We want a cordless tracked pool cleaner for people with a family pool who are tired of dragging a hose or a cable about. It has to clean the floor, climb the walls and scrub the waterline, steering itself, down to 3 m and sealed to IP68, in chlorinated or salt water and strong sun. Mid-priced, not a luxury item, and we plan on 40,000 a year.

On performance: about 10 m a minute, 15 cubic metres of water an hour, and five hours on a charge in an economy mode. Rate it at 120 W flat out. It should take leaves as well as sand down to 0.2 mm, and hold at least 4 litres of debris, up to 2 kg wet. The owner empties it without tools and without turning the machine over. Children will be around, so no finger may reach the pump's blades.

One person carries it, so keep it under 12.5 kg dry and inside 520 mm long, 470 wide and 290 high. It gets hauled out by one hand while still full of water, so allow 200 N there, and then gets dumped on one corner, so allow 300 N on that. Our repair shop must be able to change the battery and everything that wears; nothing glued shut, please.

**Design reasoning**

**Five newtons on a vertical wall**

The walls set the hardest requirement. On the floor the machine only has to be slightly heavy; on a wall something has to press it on. A second thruster would need another motor and another sealed shaft. I let the cleaning pump do both jobs: water comes in underneath, passes the filter and leaves straight up through the top, so the jet pushes the tracks onto the surface. At 15 m³/h, or 4.2 kg/s, through a 37 cm² duct the water leaves at 1.13 m/s, which gives 4.17 × 1.13 = 4.7 N. That is little, so the weight under water must be small too. With 1.6 litres of foam it would be 5 N, which is 2.2 N more than the jet can hold at a friction of 0.6. So the six closed-cell blocks have 1.9 litres: the other 0.32 litre lifts 0.32 × 9.3 = 3 N and leaves an estimated 2 N. It is shared between the tail, the sides and the hood, so that by my estimate it shifts the centre of buoyancy by less than half a millimetre lengthwise, and two stainless bars low in the tub help it to sink upright.

The length goes to two tracks with wheels 307.5 mm apart and a scrubbing roller at each end. Between the rollers the tub is 248 mm long inside at its floor. A dry box takes the rear part and a 147 mm filter basket the front. The intake under the basket is 140 × 26 mm, so the water enters at 4.17 L/s ÷ 36 cm² = 1.2 m/s. Rubber skirts before and behind it confine the flow.

**Three shafts through the wall, and no more**

Every shaft that leaves the dry space is a possible leak. Separate roller motors would add at least two. Instead each wheel has an internal ring of 75 teeth, module 1.5, which turns a 24-tooth pinion on its half of a roller. The roller turns 3.1 times as fast as the wheel: 78 rpm on a 100 mm diameter is 24.5 m/min at the fins, against 10 m/min of travel, so it scrubs instead of rolling. Each half follows its own track when the machine steers.

A gearmotor on the wheel's axle would be simplest, but the roller's axis lies 38 mm from that axle and its radius is 50 mm, so the motor would sit inside the roller. I move the motor forward and up, and let a 17-tooth pinion drive the rear wheel's ring. A 50:1 gearmotor gives 0.9 N m at 110 rpm. At the wheel that is 0.9 × 75/17 × 0.9 = 3.6 N m, which I rate at 3.5, at 25 rpm, or 10.4 m/min on the track's pitch line. I allow 0.3 N m for each roller half, which takes 2 × 0.3 × 75/24 ÷ 0.9 = 2.1 N m at the wheel. The other 1.4 N m pulls 1.4 ÷ 0.066 = 21 N on each track, ample against 2 N of weight.

The drive pinion's teeth carry 0.9 ÷ 0.01275 = 71 N. With a 0.6 mm root fillet I estimate 27 MPa in the acetal, against the 40 MPa that I allow for long running. The peak torque doubles it, so the drivers limit the current and the peak must stay brief.

The wheels, also acetal, run on polyethylene bushings over hollow bosses of the ABS tub. They need no seals and no grease. With 300 N on one wheel the boss bends over 22 mm from its root ribs: 300 × 22 ÷ 726 mm³ = 9 MPa, or 18 MPa over 43 mm if it lands on the track's outer edge. ABS yields at about 40 MPa, so apart from the notch at the ribs it stands both for a moment. The track is one TPU loop with 50 cleats. A tensioner would be another moving part in sandy water, so I mould the loop 0.5 % short and let it stretch on. Two rows of inner lugs, half a pitch apart, keep it from running off sideways.

**A dry box packed in layers**

One box holds everything electrical except the socket, the switch and the infrared sensor, which are bought sealed. Separate pods would let me place the motors freely, but each needs its own lid, seal and cable gland. The battery is the heaviest item, so it lies at the bottom: 165 × 76 × 46 mm, 25.5 V and 10 Ah. The gearmotors lie above its ends. Their tails are 68 mm apart, which lets the 54 mm pump motor hang between them from the lid. Each shaft leaves through two 8 × 16 × 5 lip seals.

At 3 m the water presses on the lid with 0.03 MPa × 90 × 256 mm = about 690 N. That closes the joint, so a 3 mm cord and 16 screws are enough. A steel clamp over the battery also props the long walls. A one-way valve lets gas out if a cell vents. Box and lid are flame-rated PC-ABS.

The pump runs at 3,000 rpm and 0.2 N m, or 63 W at the shaft. Its propeller has a 45 mm lead and sweeps 28 m³/h; I count on about half of that after slip. An aluminium plate spreads the motor's heat over the water-cooled lid.

**Emptying it without tipping it over**

A drawer or a flap underneath would mean turning over a wet machine, so the basket lifts out of the top under a hinged hood. It is about 128 × 223 mm inside and 157 mm deep, less the inlet chimney: 4.4 litres. A 180 micron mesh is welded on. Outside it lies washable foam under clip-on frames. A flap on the chimney keeps the dirt in when the pump stops, and another drains the tub as it is lifted out. The hood opens 100 degrees and stays past centre.

The propeller's blades lie 60 mm below the top of the outlet grille, beyond a child's test finger of 58 mm. From below, sixteen vanes alone would leave gaps of 12 mm at the blade tips, enough for a child's finger. So four rings cross them, which leaves (27 − 4 × 1.4) ÷ 5 = 4.3 mm; the thinnest child's test finger is 5.6 mm across.

The grille's clips let go at an estimated 45 N, so two screws hold it as well. With 4 mm of full thread, or 3.14 × 2.9 × 4 = 36 mm², each holds about 360 N at 10 MPa.

**Plastics, cables and the way in**

At 40,000 a year moulds pay for nearly every plastic piece, so bosses, clips and bearing seats come with the shells. They all need draft, and side holes need slides. The outer shells are ASA for the sun, about 3 mm thick. Meshes, foams, flaps and skirts are die-cut; the steel and aluminium plates are stamped. Screws in the water are 316 stainless.

No cable crosses a moving joint. The three outside leads end in sealed M8 plugs with different pole counts. The battery and gearmotor leads have slack to be plugged in with the lid held above the box.

The box is closed and leak-tested before it goes into the tub. The drive bushings then line it up before its screws are tightened. Nose, suction cover, end housing, front fender and basket follow, then the upper body as one unit, the rollers, wheels and tracks, and last the propeller, grille and charging cap.

**Against the brief**

- Size: met. 462 mm over the rollers, 420 over the wheel covers, 259 to the top of the charging cap, against 520, 470 and 290.
- Mass: met, 11 kg against 12.5.
- Speed: met, 10.4 m/min at rated motor speed.
- Power: met. Pump 3.2 A and tracks 2 × 0.7 A at 25.5 V make 117 W, plus 2 W of logic.
- Five hours: to be tested. 255 Wh allows 51 W; flat out it lasts 2.1 hours. The 12.7 m³/h that hold the cleaner on a wall take about 3.2 × 25.5 × (12.7 ÷ 15)³ = 50 W at the pump alone, so by the jet alone it can't climb throughout the five hours. Economy mode must stay mostly on the floor, if the buyer agrees, or the pack must grow.
- 15 m³/h: to be tested, since it rests on the slip that I assume, and the narrow gaps of the pump's lower guard, 28 cm² in all, cost some of it.
- Walls and waterline: to be tested, and my main doubt. At a friction of 0.6 the jet alone holds 2.8 N, against 2 N of weight. I have no figure for the suction under the skirts, so I don't count on it. The 2.8 N needs the full 15 m³/h. The jet's push falls with the square of the flow, so it holds 2 N down to 15 × √(2 ÷ 2.8) = 12.7 m³/h, and the narrow pump guard uses up some of that margin. The 2 N is for an empty basket, and is a small difference between two large figures, so the cleaner must be weighed under water. It is also for fresh water. The cleaner displaces about 10.8 litres, so the 4 g of salt a litre of a usual salt pool takes off only 0.3 N. But sea water is 2.5 % denser and lifts 10.8 × 0.025 × 9.8 = 2.6 N more, so there the cleaner would float whenever the pump stops. It needs about 0.3 kg more steel there, and that must be tested too. Sand adds 9.8 × (1 − 1 ÷ 2.65) = 6.1 N a kilogram under water, so the spare 0.8 N carries only 0.13 kg, and how much of it the cleaner can carry up a wall must be tested too. To scrub the waterline the front roller must rise half out of the water, and that 0.25 litre alone adds 9.8 × 0.25 = 2.5 N; the wheels, tracks and nose beside it add more. Unless the skirts' suction proves enough for both, the pump must push harder.
- Steering itself: to be tested. Encoders, an inertial sensor, the depth sensor and the infrared sensor supply the data; the software isn't in the model yet.
- 3 m and IP68: each box is leak-tested; the depth is to be tested. Plain lip seals usually bear only about 0.2 bar at the pump's 3,000 rpm, against 0.3 at 3 m, so its pair must be a pressure type.
- Chlorine, salt and sun: to be tested. Strong chlorine attacks acetal, and the wheels and pinions are made of it; if they suffer, they must go to another plastic, such as PBT.
- Debris: 4.4 litres, met. The mesh stops 0.18 mm, but the basket stands on the tub without a seal; if sand slips under it, it needs a gasket. Leaves and the 2 kg load are to be tested.
- Emptying without tools or turning it over: met.
- Fingers: met. From above the grille keeps a child's test finger off by 2 mm, and its gaps, 11.8 mm at most, stop an adult's of 12. A strong child might pull its clips open, but not its two screws, which come out when the propeller has to be changed. With the basket out, a thin finger may get over the dry box to the lower guard, and nothing stops the pump when the hood opens, so the guard alone must keep it out. Its gaps are 4.3 mm, and 5 mm beside the shaft, against 5.6 mm for the thinnest child's test finger.
- 200 N lift: to be tested. I estimate that the rear bumper reaches my 22 MPa limit for lasting loads at 180 N; a lift is brief, and ASA yields at about 43 MPa. Hung nose down at 200 N, the top shell may give by 11 mm.
- 300 N on a corner: the axle boss holds by the sum above; its notch and the tub's wall round it are to be tested, and so is the front fender, which is at that same limit. If these or the bumper crack, they need thicker walls or more ribs.
- Repair: met, but slow. Tracks, wheels, both rollers and both gearmotors must come off before the battery can be lifted out. No housing is glued shut.
- Price: not costed; pieces, moulds and assembly must be priced before release.

design.py (build123d, millimetres) builds the pieces and their assembly, and ends with product, the parts list, where each made piece names the folder of its shop programs. Its other words: bodies: what moves as one, the first standing still; joins: how the copies of a body hold; joints: a tree, each at 0 in the pose drawn; after: joints that move first; holds_by: the pair that keeps a setting, or hand, or load; stops: copies that meet at the end of a range; couples: gears, screws, belts and cables; cables: drawn only; order: each copy with the way it comes from, and how far; show: about six seconds of the product at work; comes_out: pulls right out; limbs: a latch, tab or flap that bends as part of its piece; yearly: how many are made in a year; spec: the ratings, loads, sizes and flows of such a product; drives: what moves each axis; tools: tool points with their payload. Part 1 of 4:

FILE: design.py
"""X runs from the handle to the nose, Y across, Z up."""

import functools
import math

from build123d import *


ADD, CUT, KEEP = Mode.ADD, Mode.SUBTRACT, Mode.INTERSECT
SIDES = (-1, 1)
DRAFT = 0.6  # least draft, degrees
WALL = 3  # outer shells
SEAM = 0.6  # gap between shells

# Thread-forming screws: size -> (head, head height, pilot, clearance hole, boss)
SCREW = {2.9: (5.5, 2.4, 2.3, 3.2, 6), 3.5: (6.6, 2.9, 2.8, 3.9, 7), 4.2: (8, 3.5, 3.3, 4.6, 8.4)}

# Tracks and wheels
WHEELBASE, WHEEL_TEETH, CLEATS = 307.5, 40, 50
TRACK_TEETH = 99  # one short of two to a cleat, so that they have the wheels' pitch where the band bends
PITCH = 2 * WHEELBASE / (TRACK_TEETH - WHEEL_TEETH)
PITCH_R = WHEEL_TEETH * PITCH / 2 / math.pi
AXLE_X, AXLE_Z, TRACK_Y, TRACK_HALF = WHEELBASE / 2, 76, 186, 21
TRACK_PHASE = -2.7  # from the top of the handle-end wheel to the first cleat
BAND, LUG_HEIGHT, RIM_ROOT = 4.5, 2.7, 61.2
RIM_TIP = PITCH_R - BAND / 2  # the band bends about its middle, which lies on the pitch circle
# The track is drawn as moulded, 0.5 % short: stretched onto the wheels, it has their pitch and 24 N of tension
TRACK_STRETCH = 1.005
MOULDED_PITCH, TRACK_SPAN, TRACK_R = (size / TRACK_STRETCH for size in (PITCH, WHEELBASE, PITCH_R))
CLEAT_PITCH = MOULDED_PITCH * TRACK_TEETH / CLEATS
BAND_FACE, BAND_BACK = TRACK_R - BAND / 2, TRACK_R + BAND / 2
CLEAT_FOOT, CLEAT_TIP, CLEAT_BEVEL = 5.5, 2.2, 2
LUG_GAP = 0.4  # from the middle of the track to each row of lugs
COVER_R, COVER_FLAT_R, COVER_RISE, COVER_WALL = 57.2, 49.5, 3, 2.6
COVER_SEAT, WEB_Z, HUB_R, HUB_END = 13, -13, 15.5, 12  # from the middle of the track
AXLE_D, AXLE_BORE, AXLE_END, BUSH_D, DISC_FLOOR, PLAY = 20, 15, 196, 25, 17, 0.3
AXLE_RIBS, AXLE_RIB_R, AXLE_RIB_HEIGHT, BUSH_FLANGE = 12, 42, 5.2, 2.5

# Gears: a ring in each wheel drives a brush, and the handle-end ring is driven
MODULE, RING_TEETH, DRIVE_TEETH, BRUSH_TEETH, GEAR_FACE, BACKLASH = 1.5, 75, 17, 24, 8, 0.3
ROOT_FILLET = 0.4 * MODULE  # at the foot of the pinions' teeth
DRIVE_ANGLE, BRUSH_ANGLE = 24, 44.5  # above and below the axles
GEAR_Y, JOURNAL_END = 164.5, 154
DRIVE_JOURNAL, BRUSH_JOURNAL, BRUSH_HEX, HEX_END = 14, 20, 14, 141
DRIVE_X = -AXLE_X + MODULE * (RING_TEETH - DRIVE_TEETH) / 2 * math.cos(math.radians(DRIVE_ANGLE))
DRIVE_Z = AXLE_Z + MODULE * (RING_TEETH - DRIVE_TEETH) / 2 * math.sin(math.radians(DRIVE_ANGLE))
BRUSH_X = AXLE_X + MODULE * (RING_TEETH - BRUSH_TEETH) / 2 * math.cos(math.radians(BRUSH_ANGLE))
BRUSH_Z = AXLE_Z - MODULE * (RING_TEETH - BRUSH_TEETH) / 2 * math.sin(math.radians(BRUSH_ANGLE))
# Each pinion runs in a flanged bushing: x, z, journal, and the way its key points
JOURNALS = [(-BRUSH_X, BRUSH_Z, BRUSH_JOURNAL, 180 + BRUSH_ANGLE), (BRUSH_X, BRUSH_Z, BRUSH_JOURNAL, -BRUSH_ANGLE),
            (DRIVE_X, DRIVE_Z, DRIVE_JOURNAL, DRIVE_ANGLE)]
BEARING_WALL, BEARING_FLANGE, BEARING_RIM, BEARING_KEY, BEARING_FIT, BRUSH_BEARING_END = 2, 1.5, 2.5, (3, 2.4), 0.4, 155.9
CRUSH_RIBS, CRUSH_RIB = 6, (1, 0.3)  # each is pressed in by 0.1, and they centre the bushing however its seat scatters
BEARING_SEAT = GEAR_Y - PLAY - BEARING_FLANGE

# Brushes: each fin bends by 0.9 as it passes over the floor
FINS, FIN_R, FIN_ROOT, FIN_TIP, FIN_PARTS, SLIT, BARREL_R = 12, 50.1, 2.6, 1.6, 4, 1.5, 33
FIN_TURN = 180 / FINS  # in its mould, the sleeve lies with a fin at each side of the four slides' ways
BRUSH_IN, BRUSH_LENGTH, COLLAR_R, COLLAR = 2.2, 151.8, 37, 2.5
CORE_R, CORE_BORE_R, SLEEVE_STRETCH, THRUST_RING, PLUG_FLANGE = 31.2, 27.1, 0.25, 1.6, 1.5
TRUNNION_D, TRUNNION_END, SUPPORT_HALF = 14, 11, 1.8
SUPPORT_SLOT, SUPPORT_SCREW_X, SUPPORT_TUBE, SUPPORT_TUBE_Z = (148.6, 165.4), 140, 10.6, 84  # a slot and a screw in each shelf

# Side panels
PANEL_HALF, PANEL_CUT_R, PANEL_FACE, PANEL_EDGE, PANEL_BEVEL, PANEL_WALL = 59.5, 65.5, 210, 206.5, 8, 2.8
CLIP_X, CLIP_HALF, CLIP_BARB, CLIP_CATCH, CLIP_SLIT, VENT_X = AXLE_X - PANEL_CUT_R + 0.5, 8, 0.9, 3.2, 16, 60

# Chassis tub
TUB_Y, TUB_WALL, FLOOR_Z, SHELF_Z, RIM_Z, CHEEK_R = 159, 3, 19, 103, 136, 62
BASIN_X, BASIN_LEAN, SHELF_REAR, SHELF_FRONT, REAR_WALL_X, FRONT_WALL_X = 127, 5, -216, 182, -212.5, 170
SKID_Z = AXLE_Z - CHEEK_R
INTAKE_X, INTAKE_HALF, INTAKE_WIDTH, THROAT_Z = 50, 70, 26, 40
DRAIN_X, SKIRT_X, SKIRT_HALF, SKIRT_THICK, SKIRT_HEIGHT = 100, (24, 72), 145, 3, 15
FLAP_LENGTH, FLAP_WIDTH, FLAP_THICK, FLAP_EDGE, FLAP_SQUEEZE = 156, 43, 1.5, 6, 0.2
PEG_D, PEG_Y, PEG_SET, STRIP = 5, (-66, -22, 22, 66), 18, (9, 1)  # a screw in each peg draws a strip down on the flap's edge
PEG_HEIGHT, FLAP_HOLES = FLAP_THICK - FLAP_SQUEEZE, [(y, FLAP_EDGE - FLAP_WIDTH / 2, PEG_D + 0.2) for y in PEG_Y]
DRAIN_PEG_X, INTAKE_PEG_X, FLAP_ROOT = DRAIN_X + 3 - PEG_SET, INTAKE_X + 4 - PEG_SET, STRIP[0] / 2 + 1
# Each skirt is open over the width of the intake, so that what passes under the tub reaches it: (y, width, depth) of gate and slits
SKIRT_SLITS = [(-120, 3, 7), (-96, 3, 7), (0, 2 * INTAKE_HALF + 4, 9), (96, 3, 7), (120, 3, 7)]
# Screw wells (x, y, top): the screws go up through them into the shells
FRONT_WELLS = [(x, s * y, 140) for x, y in ((141.5, 129), (-8, 139)) for s in SIDES]
REAR_WELLS = [(x, s * y, top) for x, y, top in ((-160, 141, 126), (-186, 132, 113)) for s in SIDES]
HOUSING_WELLS, HANDLE_WELLS = ([(x, s * y, top) for s in SIDES] for x, y, top in ((-185, 40, 150), (-156.5, 83, 195)))
WELLS, WELL_D = HOUSING_WELLS + FRONT_WELLS + REAR_WELLS + HANDLE_WELLS, 10
# The suction cover shuts the tub, so that the pump draws through the intake and the filter only
SUCTION_REAR, SUCTION_HALF, SUCTION_TOP, SUCTION_WALL, DIMPLE_FLOOR = -147.2, 134, 160.5, 2.5, 2
SUCTION_UNDER = SUCTION_TOP - SUCTION_WALL
SILL_PROPS = [(x, s * y) for x, y in ((-107.5, 131), (66, 131), (161, 127)) for s in SIDES]  # the fenders' sills rest on these ribs

# Canopy (top shell and hood): x, half width at the foot, three creases (y, z) going up, crown
CANOPY_FOOT = 160
CANOPY = [(-225, 130, (123, 194), (100, 216), (60, 222), 225),
          (-195, 134, (127, 195), (104, 222), (70, 234), 238),
          (-165, 139, (131, 196), (109, 223), (79, 239), 244),
          (-125, 143, (134, 195), (116, 218), (86, 233), 238),
          (-80, 145, (136, 194), (120, 214), (90, 231), 236),
          (-25, 145, (136, 195), (120, 214), (91, 232), 236),
          (35, 143, (135, 195), (118, 213), (93, 230), 234),
          (95, 140, (132, 193), (114, 211), (94, 225), 228),
          (145, 135, (128, 191), (111, 207), (94, 216), 219),
          (195, 127, (122, 186), (107, 197), (94, 201), 204)]
NOSE_FRAME = [(178, 128, (121, 187), (108, 199), (94, 205), 208), (208, 122, (114, 181), (106, 189), (98, 193), 196)]
# Fenders: x, edge of the top (y, z), shoulder (y, z), top of the skirt (y, z)
SILL_Z, SKIRT_FOOT = 167.5, 92
FENDER = [(-228, (70, 117), (125, 112), (162.6, 105)),
          (-205, (80, 132), (133, 125), (162.6, 114)),
          (-175, (112, 153), (144, 145), (162.6, 128)),
          (-145, (132, 169), (150, 161), (162.6, 138)),
          (-90, (140, 171), (152, 164), (162.6, 139)),
          (-25, (141, 171), (152, 164), (162.6, 139)),
          (40, (139, 171), (150, 164), (162.6, 139)),
          (105, (135, 171), (145, 164), (162.6, 139)),
          (160, (129, 171), (138, 164), (162.6, 139)),
          (208, (121, 171), (128, 164), (160.5, 135))]
FENDER_SEAM, BUMPER_X, BUMPER_CORNER = -88, -220, 14
SKIRT_EDGE = [(-235, 97), (-200, 97), (-150, 136.5), (140, 136.5), (178, 113), (215, 113)]  # lower edge, from the side
BUMPER_ARCH = [(143, 90), (140, 97), (124, 109), (100, 113)]
HATCH = [(-95, 127), (129, 127), (174, 108), (174, 30), (192, 30)]  # half of the opening under the hood

# Nose panel
NOSE_X, NOSE_TOP, NOSE_LEAN, NOSE_FLAT, NOSE_SWEEP = 202, 196, 7, 100, 11
NOSE_ARCH = [(129, 113), (82, 137)]
NOSE_BAND, BAND_RIB = [(134, 119), (100, 161), (84, 144), (131, 119)], (4.5, 2.4)
BAND_FLOOR, GUARD_X, GUARD_FOOT = 190, 186, 104
RIB_Y, RIB_SPREAD, RIB_APEX, RIB_WIDTH, RIB_HEIGHT = (-79.5, -26.5, 26.5, 79.5), 14, 136, 2.4, 8
LATCH_Z, BUTTON_HALF, BUTTON_HEIGHT = 179, 23, 13
NOSE_SCREWS = [(y, 124) for y in (-78, -26, 26, 78)]
LATCH_X, LATCH_THICK, LATCH_ROOT, LATCH_HALF, CATCH_Z = 179, 2, 153, 10, 191
NOSE_RIB_X, NOSE_RIB_Z, LEDGE_Y = 189, 190, (-88, -36, 36, 88)  # a rib under the front fender's arch rests on ledges of the panel
LATCH_STROKE, LATCH_STOP_X = 2.8, 168.9  # two spurs of the button meet a wall of the suction cover
LATCH_SCREWS = [(s * 14, 148.5) for s in SIDES]

# Top shell and hood
HOOD_SEAM, TONGUE_X, TONGUE_HALF, TONGUE_CORNER = -80, -30, 92, 16
HANDLE_PLAN = [(-20, 152), (-80, 148), (-115, 141), (-145, 131), (-166, 116), (-182, 95), (-195, 66), (-204, 33), (-207, 0)]
HANDLE_FACET = [(160, 2), (160, 2), (172, 10), (192, 26), (209, 35), (223, 46), (230, 45), (229, 45), (228, 45)]  # at each of these: its foot, its lean
HANDLE_EDGE = [(-115, SILL_Z), (-131, 171), (-147, 183), (-165, 199), (-180, 212), (-195, 217), (-230, 218)]  # lower edge, from the side
GRIP_REAR, GRIP_CORNER, GRIP_FRONT, GRIP_Z = -172, (-163, 57), (-128, 68), 221
PUMP_X, GRILLE_R, GRILLE_TOP, VANES = -85, 37, 237, 8
GRILLE_FOOT, GRILLE_CATCH, GRILLE_CREST, GRILLE_CLIP_HALF, GRILLE_CLIPS = 218, 221, 2, 4, range(20, 360, 90)
# Two lugs of the grille lie sunk in the deck, each under a screw, so that no child can pull it out
GRILLE_LUG, GRILLE_SEAT = [(-5, 35.6), (5, 35.6), (5, 42), (2, 45), (-2, 45), (-5, 42)], 234
GRILLE_SCREWS = [(PUMP_X, s * 41) for s in SIDES]
CAP_X, CAP_Y, PLINTH_D, PLINTH_Z = -106, 74, 37, 233
CAP_D, CAP_CROWN, CAP_HEIGHT, CAP_RIBS, CAP_FLUTES, KNOB_D, KNOB_HEIGHT = 30, 25, 21, 20, 6, 35, 10
SOCKET_THREAD, CAP_THREAD, SOCKET_FLANGE, SWITCH_SEAT, SPINDLE_TOP, KNOB_FLOOR = 20, 10.5, 2, 224, 238, 2
SPINDLE_LENGTH = SPINDLE_TOP - SWITCH_SEAT + WALL
SCORE_X, SCORE_WIDTH, SCORE_DEPTH = -114, 2, 0.9  # the lines moulded beside the cap, and on both sides of the hood's seam
DECK_SCORES, HOOD_SCORE = (-5, -11), 9  # from the edge of the deck
HOOD_PANEL = [(-82, 101), (-62, 101), (-57, 107), (-55, 133), (-82, 133)]  # sunk into each shoulder of the hood
# A wall down to the end housing stiffens the handle and keeps fingers from the leads
BULKHEAD_X, BULKHEAD = -130, [(145, 250), (145, 174), (125, 174), (123.5, 182), (116.5, 182), (111, 198.6)]
SHELL_BOSSES = [(x, s * y) for x, y in ((-96, 129), (-119, 127)) for s in SIDES]
HINGE_X, HINGE_Y, HINGE_Z, HOOD_OPENS, HOOD_REACH = -108, 104, 207, 100, 294  # open, it stands past centre
ARM_THICK, ARM_WIDTH, ARM_R, EYE_LENGTH, EAR, FORK_GAP, PIN_D, PIN_LENGTH = 4, 12, 39.5, 8, 3, 4.5, 4, 16
FOOT, FOOT_Z, FORK_Z, STOP_REACH, HOOD_PAD = 3.3, 206, 201, 21, (14, 32, 12)
ARM_SCREWS, FORK_SCREWS = [(-56, 97), (-38, 97)], [(HINGE_X, HINGE_Y + s * 12) for s in SIDES]

# End housing: (z, rear x, half width, corner radius)
HOUSING = [(118, -208, 133, 60), (181, -206, 122, 85)]
HOUSING_STEP = [(178, -187, 116, 62), (198, -181, 110, 60)]
HOUSING_FRONT, SCOOP_X, SCOOP_HALF = -128, -134, 66
FLUTES, FLUTE_WIDTH, FLUTE_FOOT = (117, 123, 129, 135), 4, 140  # round each corner, degrees from the nose
SENSOR_Z, SENSOR_D, SENSOR_SEAT, BEZEL_HALF, BEZEL_X, BEZEL_FOOT = 146, 12, -207.9, 15, -209.2, 124

# Dry box and what it holds
BOX_WALL, BOX_TOP, BOX_FLOOR, BOX_LEDGE, WELL_HALF = 3, 138, 25, 58, 84.5
BOX_REAR, BOX_FRONT, BOX_HALF, BOX_CORNER = -130.4, -40, 128, 4  # inside, at the top
FLANGE, FLANGE_THICK, CORD_D, CORD_LINE, SCREW_LINE, LID_THICK = 13.5, 4.4, 3, 3.5, 9.5, 3.5
LID_TOP = BOX_TOP + LID_THICK
LID_SCREWS = [(x, s * y) for x in (BOX_REAR - SCREW_LINE, BOX_FRONT + SCREW_LINE) for y in (23, 69, 115) for s in SIDES]
LID_SCREWS += [(x, s * (BOX_HALF + SCREW_LINE)) for x in (-95, -56) for s in SIDES]
BOX_FEET = [(x, s * 116) for x in (-104, -68) for s in SIDES]
SHAFT_D, SHAFT_FLAT, SEAL_D, SEAL_WIDTH, SEAL_Y = 8, 3, 16, 5, 130.3
MOTOR_Y, MOTOR_OFFSET, GEARHEAD_PILOT, PILOT_FIT = 122, 7, (12, 8), 0.05
SEALS_END, SPIGOT_DEPTH = SEAL_Y + 2 * SEAL_WIDTH + 0.5, 3.5  # the drive bushing's spigot stands in the seal boss
# The 37 mm gearhead has six M3 on a circle of 31; the first four are used
GEARHEAD_HOLES = [(MOTOR_OFFSET + 15.5 * math.cos(math.radians(a)), 15.5 * math.sin(math.radians(a))) for a in range(-90, 270, 60)]
MOTOR_HOLES = GEARHEAD_HOLES[:4]
BRACKET_THICK, BRACKET_Z, BRACKET_FOOT, BRACKET_REACH, BRACKET_BEND = 1.5, 74.7, (-80, -46), 84, 1.5
BRACKET_REAR, BRACKET_TOP, BRACKET_HOLE, BRACKET_BORE, BRACKET_CORNER = -124, 115, 12.2, 4.8, 3
BRACKET_SCREWS = [(-72, 110), (-54, 92)]
BATTERY, BATTERY_X, PAD, PAD_Y, PAD_Z = (76, 165, 46), -81.7, (60, 18, 3), 70, 42
CLAMP_Z, CLAMP_HALF, CLAMP_LUG, CLAMP_GAP, LEAD_HOLE = BRACKET_Z - BRACKET_THICK, 93, 116, 0.15, (-76, -44, 22)
PUMP_Z, PUMP_HOLES, PUMP_PILOT, PUMP_SHAFT_END = 136, 47.14, 38.1, 175  # NEMA 23 flange
IMPELLER_R, IMPELLER_Z, IMPELLER_HUB, BLADES, BLADE_LEAD, BLADE_SWEEP, BLADE_THICK = 34, 161, 15, 3, 45, 88, 2.8
DUCT_R, DUCT_MOUTH_R, DUCT_THROAT, DUCT_EAR_R, GUARD_VANES = 35, 38, 4, 48, 16
GUARD_RINGS = (33.7, 28, 22.4, 16.7)  # outer radii; the gaps of 4.3 keep out the thinnest child's test finger, of 5.6
DUCT_EARS = [(DUCT_EAR_R * math.cos(math.radians(a)), DUCT_EAR_R * math.sin(math.radians(a))) for a in (0, 120, 240)]
HEAT_PLATE, HEAT_PLATE_CORNER = (-126, -42.6, -48, 124.5), 3  # x and y from, to
# A plateau of the lid lies under a window of the suction cover; it carries three M8 receptacles and the depth sensor
PLATEAU_AT, PLATEAU, DEPTH_PORT, VALVE_PORT = (-75, -78), (58, 56), (-88, -92), (-117, -78)
RECEPTACLES = {"charge": (-60, -86), "switch": (-60, -62), "infrared": (-90, -66)}
ANGLED_PLUGS = {"charge": 180, "switch": 55}  # the way of the lead
PLUG_Z, PLUG_OUTLET, SENSOR_PLUG_LENGTH, RECEPTACLE_TAIL = SUCTION_UNDER + 3, (22, 14.5), 30, 9
BOARD, BOARD_CORNER, BOARD_AT, BOARD_Z = (78, 86, 1.6), 2, (-84, 79), 128
BOARD_HOLES = [(a * 35, b * 39) for a in SIDES for b in SIDES]
# Keyed JST headers on the board: x and y from its middle as it hangs, and height (PH 6, XH 7, VH 10.9)
PLUGS = {"switch": (33, -29, 6), "infrared": (33, -20, 6), "depth": (33, -9, 6), "charge": (32, 5, 10.9), "battery": (32, 22, 10.9),
         "left motor": (19, -30, 7), "right motor": (19, -10.5, 7), "hall": (19, 6, 6), "pump": (6.5, 24, 10.9)}

# Filter basket, floats and ballast
BASKET_X, BASKET_Z, BASKET, BASKET_WALL, FOAM, MESH = 50, 28, (147, 242, 141), 2, 5, 0.3  # 4.4 litres inside; it stands 6 over the drain
BASKET_STANDS = [(BASKET_X + a * 48, b * 96) for a in SIDES for b in SIDES]
CHIMNEY_HEIGHT, MULLION, BASKET_RIM, HOOK_HALF, HOOK_BARB = 24, 6, 18, 14, 2
BAIL_HALF, BAIL_HEIGHT, BAIL_BAR, BAIL_WIDTH, BAIL_WALL, AIR_HOLES = 55, 34.5, 9, 16, 2.4, [(a * 56, b * 100) for a in SIDES for b in SIDES]
FOAM_PRESSED, FRAME_THICK, FRAME_RAIL, TAB, TAB_REACH, FRAME_SPRING = 3, 3.5, 8, (12, 1.6), 1.5, (48, 1.2)
RECESS = MESH + FOAM_PRESSED + FRAME_THICK
BASKET_TOP, HOOK_LENGTH = BASKET[2] + BASKET_RIM, BASKET_RIM + BASKET_WALL + 0.2
COLLAR_HALF = (BASKET[0] / 2 + 1.2, BASKET[1] / 2 + 2.6)  # inside the suction cover's collar
# The floats, of 50 kg a cubic metre, leave 2 N of weight under water, and put the centre of buoyancy 7 above the centre of mass: it sinks upright
FLOAT, FLOAT_X, FLOAT_GAP, SIDE_FLOAT, SIDE_FLOAT_X = (27, 70, 70), -162, 6, (150, 41, 110), -8
HOOD_FLOAT, HOOD_FLOAT_AT = (35, 70, 60), (9, 53)
BALLAST, BALLAST_AT, BALLAST_HOLES, BALLAST_BORE = (110, 25, 8), (63, 139, 34), (-45, 45), 4.6


# ---------------------------------------------------------------- features

def slope(length, degrees=DRAFT):
    return abs(length) * math.tan(math.radians(degrees))


def polar(r, degrees):
    return r * math.cos(math.radians(degrees)), r * math.sin(math.radians(degrees))


def both_sides(half):
    """An outline of (y, z) points from its half at +y."""
    return [*half, *[(-y, z) for y, z in reversed(half) if y]]


def turned(profile):
    """A body of revolution about Z through (r, z) points."""
    with BuildPart() as body:
        with BuildSketch(Plane.XZ):
            Polygon(*profile, align=None)
        revolve(axis=Axis.Z)
    return body.part


def prism(outline, plane, start, end, draft=0.0):
    """An outline on a plane, drawn out from start to end along the plane's normal; it narrows by the draft."""
    with BuildPart() as body:
        with BuildSketch(plane.offset(start)):
            Polygon(*outline, align=None)
        extrude(amount=abs(end - start), dir=plane.z_dir * math.copysign(1, end - start), taper=draft)
    return body.part


def across(outline, half=200):
    """A side view of (x, z) points, drawn right across."""
    return prism(outline, Plane.XZ, -half, half)


def rectangle(x0, x1, y0, y1):
    return [(x0, y0), (x1, y0), (x1, y1), (x0, y1)]


def tapered(*levels):
    """A loft through rectangles (z, x0, x1, half width, corner radius)."""
    with BuildPart() as body:
        for z, x0, x1, half, corner in levels:
            with BuildSketch(Plane.XY.offset(z)), Locations(((x0 + x1) / 2, 0)):
                RectangleRounded(x1 - x0, 2 * half, corner) if corner else Rectangle(x1 - x0, 2 * half)
        loft(ruled=True)
    return body.part


def block(x0, x1, half, root, tip, corner=0.0, draft=1.0):
    """A drafted block that has these sizes at its tip and grows toward its root."""
    more = slope(tip - root, draft)
    return tapered((root, x0 - more, x1 + more, half + more, corner and corner + more), (tip, x0, x1, half, corner))


def cone(d, root, tip, draft=DRAFT):
    """A boss or core pin on Z, d across at its tip."""
    return turned([(0, root), (d / 2 + slope(tip - root, draft), root), (d / 2, tip), (0, tip)])


def bore(d, mouth, floor, lead=0.4, draft=DRAFT):
    """A cored hole on Z with a lead-in at its mouth, d across 4 mm in."""
    step, r = math.copysign(lead, floor - mouth), d / 2 + slope(4, draft)
    return turned([(0, mouth), (r + lead, mouth), (r, mouth + step), (r - slope(floor - mouth, draft), floor), (0, floor)])


def put(shape, places, mode=ADD):
    """Adds or cuts a feature at each of the places."""
    with Locations(*places):
        add(shape, mode=mode)


def sideways(side, x, y, z, spin=0.0):
    """A place whose Z points outboard on that side, and whose X is turned up from the nose by spin."""
    cx, cz = polar(1, spin)
    return Location(Plane((x, side * y, z), x_dir=(cx, 0, cz), z_dir=(0, side, 0)))


def forward(x, y, z):
    """A place whose Z points to the nose."""
    return Location(Plane((x, y, z), x_dir=(0, 1, 0), z_dir=(1, 0, 0)))


def upside_down(x, y, z):
    return Location((x, y, z), (180, 0, 0))


def d_section(d, flat, z0, z1, draft=0.0):
    """A round with a flat on its +X side, of these sizes at z1."""
    with BuildPart() as body:
        add(cone(d, z0, z1, draft))
        add(across([(flat + slope(z1 - z0, draft), z0), (d, z0), (d, z1), (flat, z1)], d), mode=CUT)
    return body.part


def gear(teeth, z0, z1, addendum=1.0, dedendum=1.25, thinner=BACKLASH / 2, root_fillet=0.0):
    """Involute teeth of 20 degrees, one of them on +X."""
    pitch_r = MODULE * teeth / 2
    base, root, tip = pitch_r * math.cos(math.radians(20)), pitch_r - dedendum * MODULE, pitch_r + addendum * MODULE
    involute = lambda r: math.tan(math.acos(min(base / r, 1))) - math.acos(min(base / r, 1))
    half = lambda r: math.degrees((math.pi * MODULE / 2 - thinner) / 2 / pitch_r + involute(pitch_r) - involute(r))
    with BuildPart() as body:
        with BuildSketch(Plane.XY.offset(z0)) as outline:
            with BuildLine():
                for k in range(teeth):
                    at = k * 360 / teeth
                    up, down = ([polar(r, at + way * half(r)) for r in (root, pitch_r, tip)] for way in (-1, 1))
                    ThreePointArc(*up)
                    Line(up[2], down[2])
                    ThreePointArc(*down[::-1])
                    Line(down[0], polar(root, at + 360 / teeth - half(root)))
            make_face()
            if root_fillet:
                fillet(outline.vertices().sort_by_distance((0, 0, 0))[:2 * teeth], root_fillet)
        extrude(amount=z1 - z0)
    return body.part


def inset(points, by):
    """An anticlockwise run of points, moved inward."""
    normals = [Vector(a[1] - b[1], b[0] - a[0]).normalized() for a, b in zip(points, points[1:])]
    shifts = [(m + n) / (1 + m.dot(n)) for m, n in zip([normals[0], *normals], [*normals, normals[-1]])]
    return [(p[0] + by * s.X, p[1] + by * s.Y) for p, s in zip(points, shifts)]


def roof(shape, x, y):
    """The height of a body over a point."""
    return max(point.Z for point, _ in shape.solid().find_intersection_points(Axis((x, y, 0), (0, 0, 1))))


# ---------------------------------------------------------------- tracks, wheels and brushes

def on_track(run):
    """A place on the track at the height of the axles, Y pointing outward; run starts over the handle-end wheel."""
    lap = TRACK_SPAN + math.pi * TRACK_R
    half, run = divmod(run % (2 * lap), lap)
    return Rot(0, 0, 180 * half) * Pos(min(run, TRACK_SPAN) - TRACK_SPAN / 2, 0) * Rot(0, 0, -math.degrees(max(run - TRACK_SPAN, 0) / TRACK_R))


def lug_rows(start, end):
    """Two rows of lugs, half a pitch apart, so that the wheels' teeth keep the track from running off."""
    outline = [(-1.7, BAND_FACE - LUG_HEIGHT), (1.7, BAND_FACE - LUG_HEIGHT), (2.6, BAND_FACE + 1), (-2.6, BAND_FACE + 1)]
    rows = [(prism(outline, Plane.XY, way * start, way * end, DRAFT), shift) for way, shift in ((1, 0.5), (-1, 0))]
    return [on_track(TRACK_PHASE + (k + shift) * MOULDED_PITCH) * lug for lug, shift in rows for k in range(TRACK_TEETH)]


def make_track():
    """Endless band with lugs inside and cleats outside; Z points outboard."""
    cleat_outline = [(-CLEAT_FOOT / 2, BAND_BACK - 1), (CLEAT_FOOT / 2, BAND_BACK - 1), (CLEAT_TIP / 2, AXLE_Z), (-CLEAT_TIP / 2, AXLE_Z)]
    with BuildPart() as cleat:
        add(prism(cleat_outline, Plane.XY, 0, TRACK_HALF, DRAFT))
        add(prism([(BAND_BACK, TRACK_HALF), (AXLE_Z + 1, TRACK_HALF - CLEAT_BEVEL), (AXLE_Z + 1, TRACK_HALF + 1), (BAND_BACK, TRACK_HALF + 1)], Plane.YZ,
                  -5, 5), mode=CUT)
    with BuildPart() as track:
        with BuildSketch():
            SlotCenterToCenter(TRACK_SPAN, 2 * BAND_BACK)
        extrude(amount=TRACK_HALF, taper=DRAFT)
        with BuildSketch(Plane.XY.offset(TRACK_HALF)):
            SlotCenterToCenter(TRACK_SPAN, 2 * (BAND_FACE + slope(TRACK_HALF)))
        extrude(amount=-TRACK_HALF, taper=DRAFT, mode=CUT)
        put(cleat.part, [on_track(TRACK_PHASE + k * CLEAT_PITCH) for k in range(CLEATS)])
        mirror(about=Plane.XY)
        add(lug_rows(LUG_GAP, TRACK_HALF))
    return track.part


def make_wheel():
    """Two staggered rows of teeth on a ribbed web, with the ring gear inboard and a bead for the cover outboard."""
    edge, rim_in, web_top = RIM_ROOT - slope(TRACK_HALF), COVER_R + 0.7, WEB_Z + 2.4
    hub = TUB_Y + AXLE_RIB_HEIGHT + BUSH_FLANGE + PLAY - TRACK_Y
    with BuildPart() as tooth:
        for z in (0, TRACK_HALF):
            less = slope(z)
            with BuildSketch(Plane.XY.offset(z)):
                Polygon((RIM_ROOT - 1, less - 2.6), (RIM_TIP - less, less - 1.8), (RIM_TIP - less, 1.8 - less), (RIM_ROOT - 1, 2.6 - less), align=None)
        loft(ruled=True)
    with BuildPart() as wheel:
        add(turned([(0, hub), (HUB_R - 0.1, hub), (HUB_R, WEB_Z), (HUB_R + 5, WEB_Z), (HUB_R + 5, -TRACK_HALF), (edge, -TRACK_HALF), (RIM_ROOT, 0),
                    (edge, TRACK_HALF), (rim_in + 0.8, TRACK_HALF), (rim_in, TRACK_HALF - 1.5),
                    (rim_in - 0.5, COVER_SEAT + 3.5), (rim_in - 0.5, COVER_SEAT + 3.1), (rim_in, COVER_SEAT + 2.5),
                    (rim_in - 0.5, web_top), (HUB_R + 1, web_top), (HUB_R, web_top + 1), (HUB_R - 0.3, HUB_END), (0, HUB_END)]))
        add(gear(RING_TEETH, -TRACK_HALF, WEB_Z, addendum=1.2, dedendum=0.8, thinner=-BACKLASH / 2) - cone(2 * HUB_R + 4, -TRACK_HALF, WEB_Z, 0), mode=CUT)
        put(tooth.part, PolarLocations(0, WHEEL_TEETH, 180 / WHEEL_TEETH).locations)
        put(Rot(180, 0, 0) * tooth.part, PolarLocations(0, WHEEL_TEETH).locations)
        rib = prism([(HUB_R - 1, web_top), (rim_in + 1, web_top), (rim_in + 1, COVER_SEAT), (rim_in - 6, COVER_SEAT), (rim_in - 16, 4), (HUB_R - 1, 4)],
                    Plane.XZ, -2, 2)
        put(rib & block(0, RIM_TIP, 0.7, web_top, COVER_SEAT, draft=DRAFT), PolarLocations(0, 8).locations)
        add(turned([(0, hub), (BUSH_D / 2 + 1, hub), (BUSH_D / 2 + PLAY / 2 + slope(HUB_END - hub, 1), hub + 0.5), (BUSH_D / 2 + PLAY / 2, HUB_END),
                    (0, HUB_END)]), mode=CUT)
        put(cone(9, WEB_Z, web_top, 0), PolarLocations(COVER_R - 8, 8, 22.5).locations, CUT)  # let the air out from behind the cover
    return wheel.part


def pry_notches():
    """Under the cover's edge: a blade goes in through the seam and levers it off"""
    return [Rot(0, 0, turn) * block(COVER_R - 4, COVER_R + 3, 5, COVER_SEAT, TRACK_HALF - 1.6, draft=3) for turn in (90, 270)]


def make_wheel_cover():
    """Raised disc with a wide bevel; the bead on its skirt snaps into the wheel, and its return face of 40 degrees lets it out again."""
    top, inner = TRACK_HALF + COVER_RISE, COVER_R - 1.8
    with BuildPart() as cover:
        add(turned([(0, top), (COVER_FLAT_R, top), (COVER_R - 0.4, TRACK_HALF + 0.3), (COVER_R, TRACK_HALF - 0.3), (COVER_R + 0.1, COVER_SEAT + 3.1),
                    (COVER_R + 0.6, COVER_SEAT + 2.5), (COVER_R + 0.6, COVER_SEAT + 1.8), (COVER_R - 0.4, COVER_SEAT), (inner, COVER_SEAT),
                    (inner - 0.2, TRACK_HALF - 1.4), (COVER_FLAT_R - 0.5, top - COVER_WALL), (0, top - COVER_WALL)]))
        add(pry_notches(), mode=CUT)
    return cover.part


def make_wheel_bushing():
    """Plain bearing on a boss of the tub; Z starts at the tub's wall, its flange lies on the boss's ribs, and two lugs key it."""
    flange, end = AXLE_RIB_HEIGHT + BUSH_FLANGE, TRACK_Y + HUB_END + PLAY - TUB_Y
    boss_end = AXLE_END - TUB_Y
    with BuildPart() as bushing:
        add(turned([(0, AXLE_RIB_HEIGHT), (HUB_R, AXLE_RIB_HEIGHT), (HUB_R, flange), (BUSH_D / 2 + slope(end - flange, 1), flange), (BUSH_D / 2, end - 0.5),
                    (BUSH_D / 2 - 0.5, end), (0, end)]))
        add(cone(AXLE_D + PLAY - 2 * slope(end - boss_end, 1), 0, end, 1), mode=CUT)
        put(block(AXLE_BORE / 2 + 0.6, AXLE_D / 2 + 1, 1.7, end, boss_end - 3.5), PolarLocations(0, 2).locations)
    return bushing.part


def make_wheel_disc():
    """Keeps the wheel on; its stem reaches into the boss and takes the screw."""
    seat, floor = TRACK_Y + HUB_END + PLAY - TUB_Y, DISC_FLOOR
    with BuildPart() as disc:
        add(turned([(2.3, floor), (6.3, floor), (6.8, floor + 0.5), (7.2, seat), (HUB_R + 1, seat), (HUB_R + 1, seat + 2.6), (5.4, seat + 2.6),
                    (4.8, seat + 2), (4.4, floor + 2.6), (2.3, floor + 2.6)]))
    return disc.part


def make_drive_pinion():
    """Z starts at the inboard face of the teeth. The hub runs in the tub's wall and fits the gearmotor's D-shaft."""
    end, floor = HEX_END - GEAR_Y, JOURNAL_END - GEAR_Y
    with BuildPart() as pinion:
        add(gear(DRIVE_TEETH, 0, GEAR_FACE, root_fillet=ROOT_FILLET))
        add(turned([(0, 0), (DRIVE_JOURNAL / 2, 0), (DRIVE_JOURNAL / 2 - slope(end), end + 0.5), (DRIVE_JOURNAL / 2 - 0.8, end), (0, end)]))
        add(turned([(0, GEAR_FACE), (8.4, GEAR_FACE), (8.2, 2.6), (4.5, 2.6), (4.3, floor + 2.5), (0, floor + 2.5)]), mode=CUT)
        add(d_section(SHAFT_D + 0.02, SHAFT_FLAT + 0.01, end, floor, DRAFT), mode=CUT)
        add(turned([(0, end), (SHAFT_D / 2 + 0.6, end), (0, end + SHAFT_D / 2 + 0.6)]), mode=CUT)
        add(cone(4.4, floor, 0, 0), mode=CUT)
    return pinion.part


def bearing_outside(journal, y):
    """The diameter of a pinion's bushing, which narrows inboard from its flange."""
    return journal + 2 * BEARING_WALL - 2 * slope(BEARING_SEAT - y)


def pinion_bushing(journal, inner_end):
    """Z starts at the tub's wall. The flange lies between its boss and the pinion, and a lug under the flange keys it."""
    seat, face, end = (y - TUB_Y for y in (BEARING_SEAT, BEARING_SEAT + BEARING_FLANGE, inner_end))
    r, tip, inside, (wide, long) = journal / 2 + BEARING_WALL, bearing_outside(journal, inner_end) / 2, (journal + PLAY) / 2, BEARING_KEY
    with BuildPart() as bushing:
        add(turned([(inside + 0.4, face), (r + BEARING_RIM, face), (r + BEARING_RIM, seat), (r, seat), (tip, end + 0.6), (tip - 0.6, end),
                    (inside - slope(face - end), end), (inside, face - 0.4)]))
        add(block(r - 1, r + BEARING_RIM - 0.4, wide / 2 - 0.1, seat, seat - long + 0.2))
        rib = across([(r - 0.6, seat), (r + CRUSH_RIB[1], seat), (tip + CRUSH_RIB[1], end + 1.5), (tip - 0.6, end + 0.7)], CRUSH_RIB[0])
        put(rib & block(0, 2 * r, CRUSH_RIB[0] / 2, seat, end, draft=DRAFT), PolarLocations(0, CRUSH_RIBS, 180 / CRUSH_RIBS).locations)
    return bushing.part


def make_brush_bushing():
    return pinion_bushing(BRUSH_JOURNAL, BRUSH_BEARING_END)


def make_drive_bushing():
    """It reaches through the tub's wall into the seal boss, and so lines the dry box up with the pinion."""
    return pinion_bushing(DRIVE_JOURNAL, SEALS_END + 0.3)


def hexagon(across_flats):
    return [polar(across_flats / math.sqrt(3), 60 * k) for k in range(6)]


def make_brush_pinion():
    """Cupped gear, journal and driving hexagon in one."""
    shoulder, end = JOURNAL_END - GEAR_Y, HEX_END - GEAR_Y
    with BuildPart() as pinion:
        add(gear(BRUSH_TEETH, 0, GEAR_FACE, root_fillet=ROOT_FILLET))
        add(turned([(0, 0), (BRUSH_JOURNAL / 2, 0), (BRUSH_JOURNAL / 2 - slope(shoulder), shoulder + 0.5), (BRUSH_JOURNAL / 2 - 0.6, shoulder), (0, shoulder)]))
        add(prism(hexagon(BRUSH_HEX), Plane.XY, shoulder, end, 1))
        add(turned([(0, GEAR_FACE), (13.6, GEAR_FACE), (13.4, 2.6), (7.4, 2.6), (7.2, shoulder + 2.6), (4.5, shoulder + 2.6), (4.3, end + 2.5),
                    (0, end + 2.5)]), mode=CUT)
        add(cone(SCREW[3.5][3], end, 0, 0), mode=CUT)
    return pinion.part


def core_prism(radius, z0, z1):
    """Twelve-sided, with this radius over the corners at the inner end of the brush, and narrowing outboard."""
    return prism([polar(radius - slope(z0) / math.cos(math.pi / FINS), k * 360 / FINS) for k in range(FINS)], Plane.XY, z0, z1, DRAFT)


def make_brush_sleeve():
    """Rubber barrel with slit fins between two collars. Z runs outboard from its inner end."""
    with BuildPart() as sleeve:
        with BuildSketch():
            Circle(BARREL_R)
            with PolarLocations(0, FINS, FIN_TURN):
                Polygon((BARREL_R - 1, -FIN_ROOT / 2), (FIN_R, -FIN_TIP / 2), (FIN_R, FIN_TIP / 2), (BARREL_R - 1, FIN_ROOT / 2), align=None)
        extrude(amount=BRUSH_LENGTH)
        put(cone(2 * COLLAR_R, 0, COLLAR, 0), [(0, 0, 0), (0, 0, BRUSH_LENGTH - COLLAR)])
        add(turned(rectangle(COLLAR_R, FIN_R + 1, 0, COLLAR)), mode=CUT)  # a driver passes between the halves to the support's screw
        slit = turned(rectangle(BARREL_R + 5, FIN_R + 1, -SLIT / 2, SLIT / 2))
        put(slit, [(0, 0, k * BRUSH_LENGTH / FIN_PARTS) for k in range(1, FIN_PARTS)], CUT)
        add(Rot(0, 0, FIN_TURN) * core_prism(CORE_R - SLEEVE_STRETCH, 0, BRUSH_LENGTH), mode=CUT)
    return sleeve.part


def make_brush_core():
    """Twelve-sided tube, shut at its outer end round a hexagon socket and a screw boss; a ring there bears on the cheek."""
    socket_floor = BRUSH_LENGTH - (JOURNAL_END - HEX_END)
    with BuildPart() as core:
        add(core_prism(CORE_R, PLUG_FLANGE, BRUSH_LENGTH))
        add(cone(2 * (CORE_BORE_R - slope(BRUSH_LENGTH - 3)), 0, BRUSH_LENGTH - 3), mode=CUT)
        add(turned([(11, BRUSH_LENGTH), (14, BRUSH_LENGTH), (13.8, BRUSH_LENGTH + THRUST_RING), (11.2, BRUSH_LENGTH + THRUST_RING)]))
        add(prism(hexagon(BRUSH_HEX + 5.4), Plane.XY, BRUSH_LENGTH - 1, socket_floor - 2.6, 1))
        add(cone(SCREW[3.5][4], socket_floor - 1, socket_floor - 13))
        put(block(9, CORE_BORE_R + 0.5, 0.8, BRUSH_LENGTH - 1, socket_floor), PolarLocations(0, 6).locations)
        add(prism(hexagon(BRUSH_HEX + 0.1), Plane.XY, BRUSH_LENGTH, socket_floor, 1), mode=CUT)
        add(bore(SCREW[3.5][2], socket_floor, socket_floor - 13), mode=CUT)
        put(cone(5, BRUSH_LENGTH, BRUSH_LENGTH - 3, 0), PolarLocations(20, 3, 30).locations, CUT)  # lets the core flood
    return core.part


def make_brush_plug():
    """Shuts the inner end of the core and runs on the support's trunnion; its flange lies between the two, so it can't wander."""
    seat, depth, journal = CORE_BORE_R + 0.04, 10, TRUNNION_D / 2 + PLAY / 2
    with BuildPart() as plug:
        add(turned([(journal + 0.6, 0), (seat + 2.4, 0), (seat + 2.4, PLUG_FLANGE), (seat - slope(PLUG_FLANGE), PLUG_FLANGE),
                    (seat - slope(depth - 1), depth - 1), (seat - 0.7, depth),
                    (seat - 2.2, depth), (seat - 2.4, 2.4), (journal + 2.4, 2.4), (journal + 2.2, depth), (journal - slope(depth), depth), (journal, 0.6)]))
    return plug.part


def support_screw_hole():
    """Counterbore and hole for the screw, from below."""
    seat = SHELF_Z - BRUSH_Z - 3
    return Location((SUPPORT_SCREW_X - BRUSH_X, 0, 0), (-90, 0, 0)) * (cone(SCREW[3.5][0] + 0.5, SUPPORT_TUBE_Z - BRUSH_Z, seat) +
                                                                      cone(SCREW[3.5][3], seat, seat + 3, 0))


def make_brush_support():
    """Thin hanger between the brush halves; X points away from the tub, Y up. A tongue locates it in the shelf, one screw from below
    holds it, and its back takes a knock to the tub's wall."""
    a, b, screw = (x - BRUSH_X for x in (*SUPPORT_SLOT, SUPPORT_SCREW_X))
    low, under, over = (z - BRUSH_Z for z in (SUPPORT_TUBE_Z, SHELF_Z, SHELF_Z + TUB_WALL))
    back = lambda y: (BASIN_X + slope(BRUSH_Z + y - FLOOR_Z, BASIN_LEAN) + 0.2 - BRUSH_X, y)
    tongue = [(a + 0.1, under), (a + 0.1, over - 1), (a + 0.7, over), (b - 0.7, over), (b - 0.1, over - 1), (b - 0.1, under)]
    outline = [(-8, -9), (screw + SUPPORT_TUBE / 2 - 0.8, low), back(low), back(under), *tongue, (b + 8, under), (b + 10, 30), (10, 7)]
    with BuildPart() as support:
        add(prism(outline, Plane.XY, 0, SUPPORT_HALF))
        add(cone(28, 0, SUPPORT_HALF, 0))
        add(turned([(0, 0), (TRUNNION_D / 2 + slope(BRUSH_IN), 0), (TRUNNION_D / 2 - slope(TRUNNION_END - BRUSH_IN), TRUNNION_END - 0.6),
                    (TRUNNION_D / 2 - 0.7, TRUNNION_END), (0, TRUNNION_END)]))
        add(cone(TRUNNION_D - 5.4, TRUNNION_END, 0), mode=CUT)
        mirror(about=Plane.XY)
        put(cone(SUPPORT_TUBE, low, under, 0), [Location((screw, 0, 0), (-90, 0, 0))])
        add(support_screw_hole(), mode=CUT)
    return support.part


def panel_body(*levels):
    """A loft through (z, how much smaller than the panel's foot, width of the four horns), waisted between the wheels."""
    with BuildPart() as body:
        for z, smaller, horn in levels:
            half, radius = PANEL_HALF - smaller, PANEL_CUT_R + smaller
            x = AXLE_X - math.sqrt(radius**2 - (half - horn) ** 2)
            with BuildSketch(Plane.XY.offset(z)):
                with BuildLine():
                    for way in SIDES:
                        Polyline((-way * x, way * (half - horn)), (-way * (x - 0.1), way * half), (way * (x - 0.1), way * half), (way * x, way * (half - horn)))
                        ThreePointArc((way * x, way * (half - horn)), (way * (AXLE_X - radius), 0), (way * x, way * (horn - half)))
                make_face()
        loft(ruled=True)
    return body.part


def clip_slits():
    """A slit on each side of a clip lets the wall spring with it."""
    return [Rot(0, 0, turn) * Pos(0, s * (CLIP_HALF + 1)) * block(CLIP_X - 4, CLIP_X + 1, 0.8, 0, CLIP_SLIT, draft=DRAFT) for turn in (0, 180) for s in SIDES]


def make_side_panel():
    """Bevelled tray between the wheels, with a clip at each end. Z starts at the tub's wall."""
    edge, face = PANEL_EDGE - TUB_Y, PANEL_FACE - TUB_Y
    lean, catch = slope(edge), -CLIP_CATCH
    with BuildPart() as panel:
        add(panel_body((0, 0, 4.5), (edge, lean, 4.5), (face, lean + PANEL_BEVEL, 1)))
        add(panel_body((0, PANEL_WALL, 2), (edge - 1.5, lean + PANEL_WALL, 2), (face - PANEL_WALL, lean + PANEL_BEVEL + 0.6, 1)), mode=CUT)
        for x in (-40, 0, 40):
            add(block(x - 0.6, x + 0.6, PANEL_HALF - PANEL_BEVEL, face - 1, face - 9))
        add(clip_slits(), mode=CUT)
        put(block(-5, 5, 3, 0, 2, draft=10), [(x, s * PANEL_HALF) for x in (-VENT_X, VENT_X) for s in SIDES], CUT)  # let it flood and drain
        clip = across([(CLIP_X - 0.1, 1), (CLIP_X, catch), (CLIP_X + CLIP_BARB, catch), (CLIP_X + CLIP_BARB, catch - 0.6), (CLIP_X - 0.5, catch - 5),
                       (CLIP_X - 1.6, catch - 5), (CLIP_X - 1.8, 1)], CLIP_HALF + 1)
        put(clip & block(CLIP_X - 5, CLIP_X + 5, CLIP_HALF - 0.2, 1, catch - 5), PolarLocations(0, 2).locations)
    return panel.part


# ---------------------------------------------------------------- chassis

def tub_inside(z):
    """Half the width inside the tub at a height."""
    return TUB_Y - 3.6 + slope(z - FLOOR_Z - TUB_WALL, 0.55)


def between_cheeks():
    """The room of the brushes, from below."""
    return tapered((SKID_Z - 1, -240, 240, TUB_Y - 2.6, 0), (SHELF_Z, -240, 240, TUB_Y - 2.6 - slope(SHELF_Z - SKID_Z + 1), 0))


def over_shelves():
    """The inside of the tub above its shelves."""
    shelf = SHELF_Z + TUB_WALL
    return tapered((shelf, REAR_WALL_X + 3, FRONT_WALL_X - 3, tub_inside(shelf), 1.5), (RIM_Z, REAR_WALL_X + 2.67, FRONT_WALL_X - 2.67, tub_inside(RIM_Z), 1.5))


def ballast_posts():
    return [(BALLAST_AT[0] + x, s * BALLAST_AT[1]) for s in SIDES for x in BALLAST_HOLES]


def flap_pegs(x, face, way):
    """A row of pegs on a face, which a flap's strip is screwed onto; their bosses stand on the wall's other side."""
    places, tip = [(x, y) for y in PEG_Y], face + way * PEG_HEIGHT
    put(cone(PEG_D, face, tip, 0) + cone(SCREW[2.9][4], face, face - way * 8.8), places)
    put(bore(SCREW[2.9][2], tip, face - way * 7.8, 0.3), places, CUT)

def axle_boss():
    """A tube with keyways for the bushing, a shoulder and a star of ribs at its foot, and a screw boss inside."""
    length = AXLE_END - TUB_Y
    with BuildPart() as axle:
        add(cone(AXLE_D, 0, length, 1))
        add(cone(AXLE_D + 2.2, 0, AXLE_RIB_HEIGHT, 1))
        put(block(AXLE_D / 2 - 1, AXLE_RIB_R, 0.9, 0, AXLE_RIB_HEIGHT), PolarLocations(0, AXLE_RIBS, 180 / AXLE_RIBS).locations)
        add(cone(AXLE_BORE - 2 * slope(length), length, 0), mode=CUT)
        add(cone(SCREW[4.2][4], 0, DISC_FLOOR))
        put(block(AXLE_BORE / 2 - 1, AXLE_D, 1.95, length, length - 4), PolarLocations(0, 2).locations, CUT)
        add(bore(SCREW[4.2][2], DISC_FLOOR, 0), mode=CUT)
    return axle.part


def side_holes(side):
    """Seats of the pinions' bushings, each with a keyway and room for the flange, and slots for the side panel's clips."""
    seat, (wide, long), seats = BEARING_SEAT - TUB_Y, BEARING_KEY, []
    for x, z, d, key in JOURNALS:
        r = d / 2 + BEARING_WALL
        hole = cone(bearing_outside(d, TUB_Y - 4) + BEARING_FIT, seat, -4) + cone(2 * (r + BEARING_RIM) + 0.8, seat + 3, seat)
        seats.append(sideways(side, x, TUB_Y, z, key) * (hole + block(r - 1, r + BEARING_RIM + 0.2, wide / 2, seat, seat - long)))
    slot = block(CLIP_X - 3.3, CLIP_X + 0.1, CLIP_HALF + 0.1, 0, -4, draft=DRAFT)
    return seats + [sideways(side, 0, TUB_Y, AXLE_Z, turn) * slot for turn in (0, 180)]


def front_holes():
    return [forward(FRONT_WALL_X, y, z) * cone(SCREW[3.5][3], -4, 0.5, 0) for y, z in NOSE_SCREWS]


def make_chassis():
    """Tub with a shelf over each brush, cheeks that carry the axles, the intake throat and the drain."""
    shelf, floor = SHELF_Z + TUB_WALL, FLOOR_Z + TUB_WALL
    basin_top = BASIN_X + slope(SHELF_Z - FLOOR_Z, BASIN_LEAN)
    inner_x = lambda z: BASIN_X - TUB_WALL + slope(z - FLOOR_Z, BASIN_LEAN)
    with BuildPart() as tub:
        with BuildSketch(Plane.XZ):
            with Locations((0, AXLE_Z)):
                SlotCenterToCenter(WHEELBASE, 2 * CHEEK_R)
            Polygon(*rectangle(-AXLE_X - CHEEK_R, -AXLE_X, AXLE_Z, RIM_Z), align=None)
            Polygon(*rectangle(-240, 240, RIM_Z, 150), align=None, mode=CUT)
            Polygon((-240, 0), (REAR_WALL_X + 1, 0), (REAR_WALL_X, SHELF_Z), (REAR_WALL_X + 0.4, RIM_Z), (-240, RIM_Z), align=None, mode=CUT)
        extrude(amount=TUB_Y, both=True)
        add(block(SHELF_REAR, REAR_WALL_X + 1, TUB_Y - 10, SHELF_Z, shelf, draft=0))
        basin = across([(-BASIN_X, FLOOR_Z), (BASIN_X, FLOOR_Z), (basin_top, SHELF_Z), (-basin_top, SHELF_Z)])
        add(between_cheeks() - basin, mode=CUT)
        add(tapered((floor, -inner_x(floor), inner_x(floor), tub_inside(floor), 1.5), (shelf, -inner_x(shelf), inner_x(shelf), tub_inside(shelf), 1.5)),
            mode=CUT)
        add(over_shelves(), mode=CUT)
        add(tapered((shelf, FRONT_WALL_X + 0.2, 240, tub_inside(shelf), 0), (RIM_Z, FRONT_WALL_X - 0.13, 240, tub_inside(RIM_Z), 0)), mode=CUT)
        add(tapered((SHELF_Z, SHELF_FRONT, 240, tub_inside(SHELF_Z), 0), (shelf, SHELF_FRONT, 240, tub_inside(shelf), 0)), mode=CUT)
        add(block(SUCTION_REAR + 0.1, SUCTION_REAR + 2.2, TUB_Y - 1.5, shelf, RIM_Z, draft=DRAFT))  # under the suction cover's rear edge
        add(across(rectangle(-240, -140, shelf + 0.5, 150)) - fender(WALL + 0.2), mode=CUT)  # the rim follows the rear fender
        for y in RIB_Y:  # teeth under the bumper
            add(prism([(y - 13, shelf), (y + 13, shelf), (y, shelf + 3)], Plane.YZ, SHELF_REAR, SHELF_REAR + 2))
        # intake: a throat for the basket, a lip below, and a groove for a skirt before and behind it
        half = INTAKE_WIDTH / 2
        throat = lambda z, wall: (z, INTAKE_X - half - wall, INTAKE_X + half + wall, INTAKE_HALF + wall, 2.6 + wall)
        add(tapered(throat(floor, 2.7), throat(THROAT_Z - 4, 2.4), throat(THROAT_Z, 0.9)))  # its bevel leads the basket onto it
        # the basket seats on a ring round the throat and on four ribs, and the tub's water runs under it to the drain
        add(tapered(throat(floor, 8.3), throat(BASKET_Z, 8.1)) - tapered(throat(floor, 5.8), throat(BASKET_Z, 6)))
        put(block(-15, 15, 0.9, floor, BASKET_Z), BASKET_STANDS)
        add(block(INTAKE_X - half - 4, INTAKE_X + half + 4, INTAKE_HALF + 4, FLOOR_Z, SKID_Z, 6.5))
        add(block(INTAKE_X - half, INTAKE_X + half, INTAKE_HALF, SKID_Z, THROAT_Z, 2.6, 2), mode=CUT)
        for x in SKIRT_X:
            add(block(x - 3.2, x + 3.2, SKIRT_HALF + 1.8, FLOOR_Z, SKID_Z))
            add(block(x - SKIRT_THICK / 2 + 0.2, x + SKIRT_THICK / 2 - 0.2, SKIRT_HALF - 0.2, SKID_Z, FLOOR_Z), mode=CUT)
            for s in SIDES:  # barbs
                add(across([(x + s * (SKIRT_THICK / 2 - inward), SKID_Z + up) for inward, up in ((0, 0.4), (0.37, 1.6), (0, 1.9))], SKIRT_HALF - 5))
        # quick drain, with pegs for its flap and a ramp that guards the flap's free edge
        put(block(-12, 12, 9.5, floor, FLOOR_Z, 2), [(DRAIN_X + 3, y) for y in (-57.5, -34.5, -11.5, 11.5, 34.5, 57.5)], CUT)
        flap_pegs(DRAIN_PEG_X, FLOOR_Z, -1)
        ramp = across([(BASIN_X - 4, FLOOR_Z), (BASIN_X - 3.8, SKID_Z), (BASIN_X - 2.4, SKID_Z), (BASIN_X, FLOOR_Z)])
        add(ramp & block(DRAIN_X, BASIN_X + 1, FLAP_LENGTH / 2 + 2, FLOOR_Z, SKID_Z))
        # screw wells
        for x, y, top in WELLS:
            root = floor if abs(x) < BASIN_X else shelf
            put(cone(WELL_D + 5, root, top), [(x, y)])
            put(cone(WELL_D, root - TUB_WALL, top - TUB_WALL) + cone(SCREW[4.2][3], root, top, 0), [(x, y)], CUT)
        put(cone(SCREW[4.2][3], FLOOR_Z, floor, 0), BOX_FEET, CUT)
        put(cone(SCREW[4.2][4], floor, BALLAST_AT[2]) - bore(SCREW[4.2][2], BALLAST_AT[2], floor), ballast_posts())
        for a, b in (SUPPORT_SLOT, [-x for x in SUPPORT_SLOT[::-1]]):
            add(block(a, b, SUPPORT_HALF + 0.1, SHELF_Z, shelf, draft=0), mode=CUT)
        supports = [(end * SUPPORT_SCREW_X, 0) for end in SIDES]
        put(cone(SCREW[3.5][4], shelf, shelf + 10), supports)
        put(bore(SCREW[3.5][2], SHELF_Z, shelf + 8), supports, CUT)
        put(axle_boss(), [sideways(s, end * AXLE_X, TUB_Y, AXLE_Z) for s in SIDES for end in SIDES])
        for x, z, d, _ in JOURNALS:
            put(cone(d + 2 * (BEARING_WALL + BEARING_RIM), 0, BEARING_SEAT - TUB_Y), [sideways(s, x, TUB_Y, z) for s in SIDES])
        add([*side_holes(-1), *side_holes(1), *front_holes()], mode=CUT)
    return tub.part
